**Background**

Laboratories measure out small liquid samples with hand-held air-displacement pipettes. Only a throwaway part may touch the sample, so that nothing carries over to the next. We need a disposable 200 µl pipette tip, yellow to mark its volume class and clear enough to show the liquid. It needs no filter and no graduation.

**Goals**

- Hold 200 µl with at least 5 mm of air between liquid and pipette; fill in about 1 s.
- Hold a full charge for 20 s without dripping.
- Reach 30 mm into a 5 mm opening. The end is at most 1 mm across and stands 0.5 N sideways when touched off on a wall.
- Push on with at most 50 N; eject with at most 30 N after a normal push.
- 100 million a year, at most 0.35 g each, at a factory cost under 0.4 euro cent, packed in bulk.

**Constraints**

- Pipette cone: stiff, 4.75 mm across its end, widening by 0.07 mm per mm over the last 10 mm. Cones and tips vary, so allow for a fit 0.1 mm off on diameter.
- Ejector sleeve: 6 mm inside, 7.5 mm outside, 4 mm of travel.
- Racks of 96 at 9 mm pitch, with 5.8 mm holes; some customers' racks have 6.7 mm holes. Both must carry a 60 N push without the tip sinking through or sticking. There is 10 mm of room above the plate's top face and 50 mm below it.
- Used at 4 to 40 °C with water, buffers, ethanol and dilute bleach. Steam sterilisation at 121 °C for 20 minutes.
- We are a labware maker with blow moulding, extrusion, injection moulding, thermoforming, ultrasonic welding, printing and clean packing. Outside we use toolmakers, resin compounders, rubber moulders and sterilising services.

**Design reasoning**

## What the tip has to survive

The brief gives four load cases:

- **Push-on:** the pipette stretches the tip while the rack holds it, normally up to 50 N, at worst 60 N.
- **Holding:** 200 µl stands about 35 mm high in a slim tip, so the air above must hold 1000 × 9.81 × 0.035 = 0.34 kPa of suction. Ethanol's surface tension at a 0.5 mm hole holds only 4 × 0.022 / 0.0005 = 0.18 kPa, so with a leak at the cone ethanol drips.
- **Touch-off:** 0.5 N sideways at the point.
- **Ejection:** the sleeve pushes the top until friction gives way.

The cost aim rules out a second material or any assembly. The tip is one piece.

## Options weighed

| Question | Option | Result |
|---|---|---|
| Seal | Plain taper | A 0.04 mm stretch over 6.5 mm of cone gives about 2.8 MPa × 102 mm² = 285 N of squeeze and a 67 N push: too hard |
| | Soft seal ring | Second material and operation: too dear |
| | **Two low moulded rings** | About 125 N of squeeze (estimate): chosen |
| Body | One straight cone | With the pipette 1.4 mm too deep, only 4.4 mm of air is left |
| | **Steep nose, slimmer-angled barrel** | 6.4 mm left in the same case: chosen |
| Seat in a 5.8 mm hole | Plain flare, 5.6 to 6.6 mm over 2.7 mm | 10.5° a side locks above a friction of 0.19 |
| | Square step | Surest stop, but the wall doubles at once from 0.47 to 0.96 mm beside the socket |
| | **18° foot on the flare** | Frees itself up to a friction of 0.32: chosen |

## A body that holds 200 µl and still reaches

The tip is 50 mm long. The nose grows from 0.9 to 4.5 mm across in 28.5 mm, and the barrel from there to 5.6 mm in 13 mm. At 30 mm from the point it is 4.6 mm across, inside the 5 mm opening.

Below the seated cone the bore holds about 323 µl. A charge of 200 µl rises to 35.2 mm, and the cone ends at 43 mm, which leaves 7.8 mm of air.

The orifice is 0.5 mm. At 200 µl in 1 s the liquid passes it at 1.0 m/s, a dynamic pressure of 0.5 kPa. A 0.3 mm hole would need 4 kPa.

Side load is worst about 4 mm from the point: 0.5 N × 4 mm over a section modulus of 0.216 mm³ gives 9 MPa.

## Gripping a cone that varies

The socket follows the cone's taper. Its two rings stand 0.025 mm proud, 4.3 and 5.2 mm below the top, where the wall is 0.9 mm thick.

The cone slides in free for 6.4 mm and touches both rings. The next 0.04 / 0.07 = 0.6 mm stretches them by 0.04 mm on diameter, a strain of 0.8%. At this depth, 7 mm, the wall behind the rings clears the cone by 0.01 mm on diameter, so it steadies the tip without adding to the squeeze.

With 125 N of squeeze and half the taper at 0.035:

- Push-on: 125 × (0.2 + 0.035) = 29 N, or 42 N at a friction of 0.3.
- Ejection: 125 × (0.2 − 0.035) = 21 N, or 33 N at a friction of 0.3.

I leave out a depth stop. A fit 0.1 mm off moves the seat by 0.1 / 0.07 = 1.4 mm, so a fixed ledge would meet some cones before they seal and others never. The price is that grip follows the push.

A lead-in, 5.8 mm wide and 0.5 mm deep, catches a cone that comes down off centre. The rim is 8.4 mm across with 0.3 mm rounds. This leaves a flat from 5.8 to 7.8 mm, and the whole sleeve lands on it.

## Two rack holes, one collar

In the 5.8 mm hole the tip rests on the 18° foot, 41.8 mm from the point. The straight part of this cone runs from 5.73 to 5.93 mm across, so the hole's edge stays off the blends. I estimate that a hard push closes the foot by 0.04 mm a side, which still keeps the contact on the straight part.

In the 6.7 mm hole the foot passes through. There, six ribs on the collar, 8 mm across at their lower ends, stop square on the plate. They bear on 2.8 mm² in all, so 60 N gives 22 MPa.

A solid 8 mm collar would also stop there, but its wall would be near 1.6 mm and cooling time grows with the square of thickness. Ribs run down to the foot would give a square stop in both racks, but there they would be 1.0 mm wide at the root on a 0.56 mm wall, which invites sinks in the socket. At the collar, root and wall are both near 0.9 mm.

## Resin and mould

Polystyrene and low-density polyethylene soften below 121 °C. Polycarbonate survives steam, but it costs more and is about 1.8 times as stiff, which would lift the 29 N push to 52 N. Polypropylene bears the steam and the liquids, and stretches at a fair force.

| Piece | Material | Process | What it asks of the shape |
|---|---|---|---|
| Tip, 1 off | Medical polypropylene, yellow, translucent | Injection moulding: unsplit cavity, one core pin, stripper plate | Below the rim, every outside face narrows toward the point; flat rim to push on |

With 32 cavities and a 5 s cycle, 100 million tips take 100,000,000 / 32 × 5 s = 4,340 hours, so one mould is enough.

- **Unsplit cavity:** no parting line runs down the wetted nose. Ribs get 1.1° of draft on the crest and 0.7° on the flanks.
- **Core pin:** it is piloted in the cavity beyond the orifice, because a long free pin would bend under the melt. Air leaves round the pilot.
- **Walls:** they thin from 0.9 mm at the collar to 0.47 mm at the barrel's top, 0.4 mm at the knee and 0.2 mm at the point, away from the gate. A 0.9 mm barrel wall would take about 70 µl of room and add 6 t of resin a year.
- **Gate:** it sits on a flat 0.1 mm deep in the rim's side, so its mark stays inside the rim's circle and off the seal.
- **Rings:** they hold the moulding on the pin as the mould opens, then strip off at about 0.7% stretch.

## From mould to rack

Nothing is assembled and no parts are bought, only resin and colour. Tips are moulded, stripped, checked by camera for flash at the orifice, then bagged or racked, and sterilised if ordered.

## Check against the brief

| Target | Verdict |
|---|---|
| 5 mm of air over 200 µl | Met: 7.8 mm; 6.4 mm with the cone 1.4 mm deeper |
| Fill in 1 s; no drip in 20 s | To be tested |
| 30 mm into a 5 mm opening; end at most 1 mm | Met: 4.6 mm; 0.9 mm |
| 0.5 N sideways | Met: 9 MPa, against a yield near 30 MPa |
| Push-on at most 50 N | To be tested: 29 to 42 N estimated |
| Ejection at most 30 N | Missed: 33 N at a friction of 0.3; at 0.2 it takes 21 N after a 29 N push, but 50 × 0.165 / 0.235 = 35 N after a 50 N push |
| 0.35 g | Met: 310 mm³ × 0.905 = 0.28 g |
| 100 million a year | Met by one 32-cavity mould, if the 5 s cycle holds |
| Under 0.4 cent | Not costed: resin, machine hours, mould and packing must be priced before release; served by one piece, one resin, thin walls and no assembly |
| Sleeve | Landing met: wholly on the flat. Travel not shown: however hard the push, the rings let go only 0.6 mm below the rim's nominal place, and a tight fit lowers this by 1.4, so the sleeve may rest at most 4 − 2.0 = 2.0 mm above that place; to be measured on the pipettes |
| 9 mm pitch | Met for upright tips: 0.6 mm between rims, 0.5 mm with play in 6.7 mm holes |
| 10 mm above the plate, 50 mm below | Met: 8.2 and 41.8 mm; 5.8 and 44.2 mm in wide holes |
| 60 N in the rack | To be tested in both racks |
| Liquids, 4 to 40 °C, steam | Resin suits; socket size after steam to be tested |
| Yellow, liquid visible | Met: translucent yellow resin, under 0.5 mm thick along the liquid |

Two weak spots are my own trade-offs:

- **No depth stop:** a tip pushed on at 60 N needs about 60 × 0.165 / 0.235 = 42 N to eject. Before release the socket needs a stop after all, with rings that give more, still in polypropylene, to seal on every cone within the 0.1 mm spread. The model doesn't have these changes yet: it still has the two low rings and no stop. Trials on the thinnest and thickest cones must show that they seal and that ejection stays within 30 N.
- **A cone as rack seat:** in an oversize hole the contact climbs to the shallower flare, where a hard push could wedge the tip: at 7.4° a side it locks above a friction of 0.13. The rack makers must tell us how large their 5.8 mm holes can come out, and the 18° foot must then be carried up past that size; the model's foot isn't widened yet. It needs a trial in real trays before release.

design.py (build123d, millimetres) builds the pieces and their assembly, and ends with product, the parts list, where each made piece names the folder of its shop programs. Its other words: bodies: what moves as one, the first standing still; order: each copy with the way it comes from, and how far; yearly: how many are made in a year; spec: the ratings, loads, sizes and flows of such a product.

FILE: design.py
"""Yellow 200 µl pipette tip: one polypropylene moulding."""
from math import asin, atan, cos, degrees, hypot, radians, tan

from build123d import *


# Outside; heights run from the point
LENGTH = 50
POINT_D = 0.9
KNEE_Z, KNEE_D, KNEE_R = 28.5, 4.5, 100  # the steep nose blends into the barrel
FLARE_H, FLARE_D, FLARE_R = 2.7, 5.6, 1.5
COLLAR_H, COLLAR_FOOT_D, COLLAR_TOP_D = 5.8, 6.6, 7
RIM_D, RIM_H, RIM_R = 8.4, 0.9, 0.3
GATE_FLAT = 0.1  # keeps the gate's mark inside the rim's circle
SHOULDER_Z = LENGTH - COLLAR_H
FLARE_Z = SHOULDER_Z - FLARE_H
RIM_Z = LENGTH - RIM_H

# The flare's foot is the seat in a rack's "tip hole 200"; the tip stands 8.2 proud of the plate
RACK_HOLE_D = 5.8
FOOT_ANGLE, FOOT_D, FOOT_R = 18, 6.1, 3  # too steep to lock in the hole at a friction of 0.3, yet within 0.1 of a plain flare
FOOT_Z, RACK_Z = (FLARE_Z + (d - FLARE_D) / 2 / tan(radians(FOOT_ANGLE)) for d in (FOOT_D, RACK_HOLE_D))

# Ribs; they grow higher and wider toward the rim, for draft, and their square ends are the shoulder in racks with wider holes
RIBS = 6
RIB_FOOT_D, RIB_TOP_D = 8, 8.2
RIB_FOOT_W, RIB_TOP_W, RIB_FLANK_ANGLE = 0.6, 0.7, 10

# Socket of "tip 200", over the crests of the rings: "tip cone 200", 4.75 across its end, seats 7 deep with 0.04 of press
SOCKET_D, SOCKET_TAPER, SOCKET_DEPTH = 5.2, 0.07, 10
SEAT_DEPTH, SEAT_PRESS = 7, 0.04
LEAD_IN_D, LEAD_IN_H = 5.8, 0.5
RING_DEPTHS, RING_W = (4.3, 5.2), 0.5  # two sealing rings, from the rim's top; they also keep the moulding on the core pin
RING_H = 0.025  # the wall behind them just clears the seated cone, and steadies the tip on it
KNEE_WALL = 0.4
ORIFICE_D = 0.5


def socket(depth, relief=RING_H):
    """Radius and height of the socket's wall at a depth below the rim's top; with no relief, of a ring's crest."""
    return (SOCKET_D - SOCKET_TAPER * depth) / 2 + relief, LENGTH - depth


def rib():
    """One rib on the +Y side, drafted on crest and flanks, running up into the rim."""
    root = FLARE_D / 2
    with BuildPart() as part:
        for z, d, crest_w in ((SHOULDER_Z, RIB_FOOT_D, RIB_FOOT_W), (RIM_Z + RIM_R, RIB_TOP_D, RIB_TOP_W)):
            root_w = crest_w + 2 * (d / 2 - root) * tan(radians(RIB_FLANK_ANGLE))
            with BuildSketch(Plane.XY.offset(z)):
                Polygon((-root_w / 2, root), (root_w / 2, root), (crest_w / 2, d / 2), (-crest_w / 2, d / 2), align=None)
        loft(ruled=True)
    return part.part


def bore():
    """The passage from the orifice to the mouth: nose, barrel, socket, sealing rings and lead-in."""
    with BuildPart() as part:
        with BuildSketch(Plane.XZ):
            with BuildLine():
                upper, lower = (ThreePointArc(socket(at + RING_W / 2), socket(at, relief=0), socket(at - RING_W / 2)) for at in RING_DEPTHS)
                Line(lower @ 1, upper @ 0)
                Polyline(upper @ 1, socket(LEAD_IN_H), (LEAD_IN_D / 2, LENGTH), (0, LENGTH), (0, 0), (ORIFICE_D / 2, 0),
                         (KNEE_D / 2 - KNEE_WALL, KNEE_Z), socket(SOCKET_DEPTH), lower @ 0)
            make_face()
        revolve(axis=Axis.Z)
    return part.part


def make_tip():
    with BuildPart() as tip:
        # Nose, barrel, flare, collar and rim
        with BuildSketch(Plane.XZ) as profile:
            Polygon((0, 0), (POINT_D / 2, 0), (KNEE_D / 2, KNEE_Z), (FLARE_D / 2, FLARE_Z), (FOOT_D / 2, FOOT_Z), (COLLAR_FOOT_D / 2, SHOULDER_Z),
                    (COLLAR_TOP_D / 2, RIM_Z), (RIM_D / 2, RIM_Z), (RIM_D / 2, LENGTH), (0, LENGTH), align=None)
            fillet(profile.vertices().group_by(Axis.X)[-1], RIM_R)
            for d, z, radius in ((KNEE_D, KNEE_Z, KNEE_R), (FLARE_D, FLARE_Z, FLARE_R), (FOOT_D, FOOT_Z, FOOT_R)):
                fillet(profile.vertices().sort_by_distance((d / 2, z))[0], radius)
        revolve(axis=Axis.Z)
        with PolarLocations(0, RIBS):
            add(rib())
        split(bisect_by=Plane.XZ.offset(GATE_FLAT - RIM_D / 2))  # the gate's flat, on the +Y side
        add(bore(), mode=Mode.SUBTRACT)
    return tip.part


RIM_OUT, RIM_ALONG = RIM_D / 2 - RIM_R - POINT_D / 2, RIM_Z + RIM_R
LEAN = atan(RIM_OUT / RIM_ALONG) + asin(RIM_R / hypot(RIM_OUT, RIM_ALONG))
LYING = Location((-LENGTH / 2, 0, POINT_D / 2 * cos(LEAN)), (0, 90 - degrees(LEAN), 0))


def lying(z, y=0):
    return list((LYING * Pos(0, y, z)).position)


if __name__ == "__main__":
    assembly = Compound(children=[
        LYING * make_tip(),  # Tip-1
    ])

# Handling: the cone runs in free until it touches the rings, then stretches them
WEDGE = SEAT_PRESS / SOCKET_TAPER
SQUEEZE_N, FRICTION = 125, 0.2  # both rings on a stiff, seated cone
MOUNT_N = SQUEEZE_N * (FRICTION + SOCKET_TAPER / 2)
EJECT_N = SQUEEZE_N * (FRICTION - SOCKET_TAPER / 2)
GRAMS = 0.28
WEIGHT_N = GRAMS * 9.81 / 1000
EJECTOR_TRAVEL = 4
COLLAR_GRIP = lying(LENGTH - COLLAR_H / 2, -RIB_TOP_D / 2)
RIM_TOP = lying(LENGTH, -(LEAD_IN_D + RIM_D) / 4)

product = {
    "name": "Yellow 200 µl pipette tip",
    "yearly": 100_000_000,
    "pieces": {"Tip": {"folder": "tip", "material": "PP medical", "finish": "#eee696 translucent plastic"}},
    "bodies": {"tip": ["Tip-1"]},
    "order": [{"put": ["Tip-1"]}],
    "spec": {
        "size": [LENGTH, RIM_D, RIM_D],
        "grams": GRAMS,
        "mates": [["Tip-1", "tip 200"]],
        "wetted": ["Tip-1"],
        "meets": ["water", "ethanol", "bleach", "autoclave"],
        "range_c": [4, 121],
        "flows": [{"of": "water", "bar": 0.015, "in": lying(0.2), "out": lying(LENGTH - LEAD_IN_H), "bore": 0.4}],
        "acts": [
            {"act": "lift", "mate": "bench", "from": 0, "to": LENGTH, "grip": "Tip-1", "at": COLLAR_GRIP, "by": ["weight"],
             "curve": [[0, WEIGHT_N], [LENGTH, WEIGHT_N]], "source": "worked"},
            {"act": "lower into rack", "mate": "tip hole 200", "from": 0, "to": RACK_Z, "grip": "Tip-1", "at": COLLAR_GRIP, "by": ["weight"],
             "curve": [[0, -WEIGHT_N], [RACK_Z, -WEIGHT_N]], "source": "worked"},
            # In use the hand holds the pipette: the rack bears the flare's foot as the cone goes in, and the ejector pushes the rim
            {"act": "tip on", "mate": "tip cone 200", "from": 0, "to": SEAT_DEPTH, "grip": "Tip-1", "at": COLLAR_GRIP, "by": ["sealing rings wedging on the cone's taper"],
             "curve": [[0, 0], [SEAT_DEPTH - WEDGE, 0], [SEAT_DEPTH, MOUNT_N]], "source": "worked"},
            {"act": "tip eject", "mate": "tip cone 200", "from": 0, "to": EJECTOR_TRAVEL, "grip": "Tip-1", "at": RIM_TOP, "by": ["friction of the sealing rings on the cone's taper"],
             "curve": [[0, EJECT_N], [WEDGE, 0], [EJECTOR_TRAVEL, 0]], "source": "worked"},
        ],
    },
}
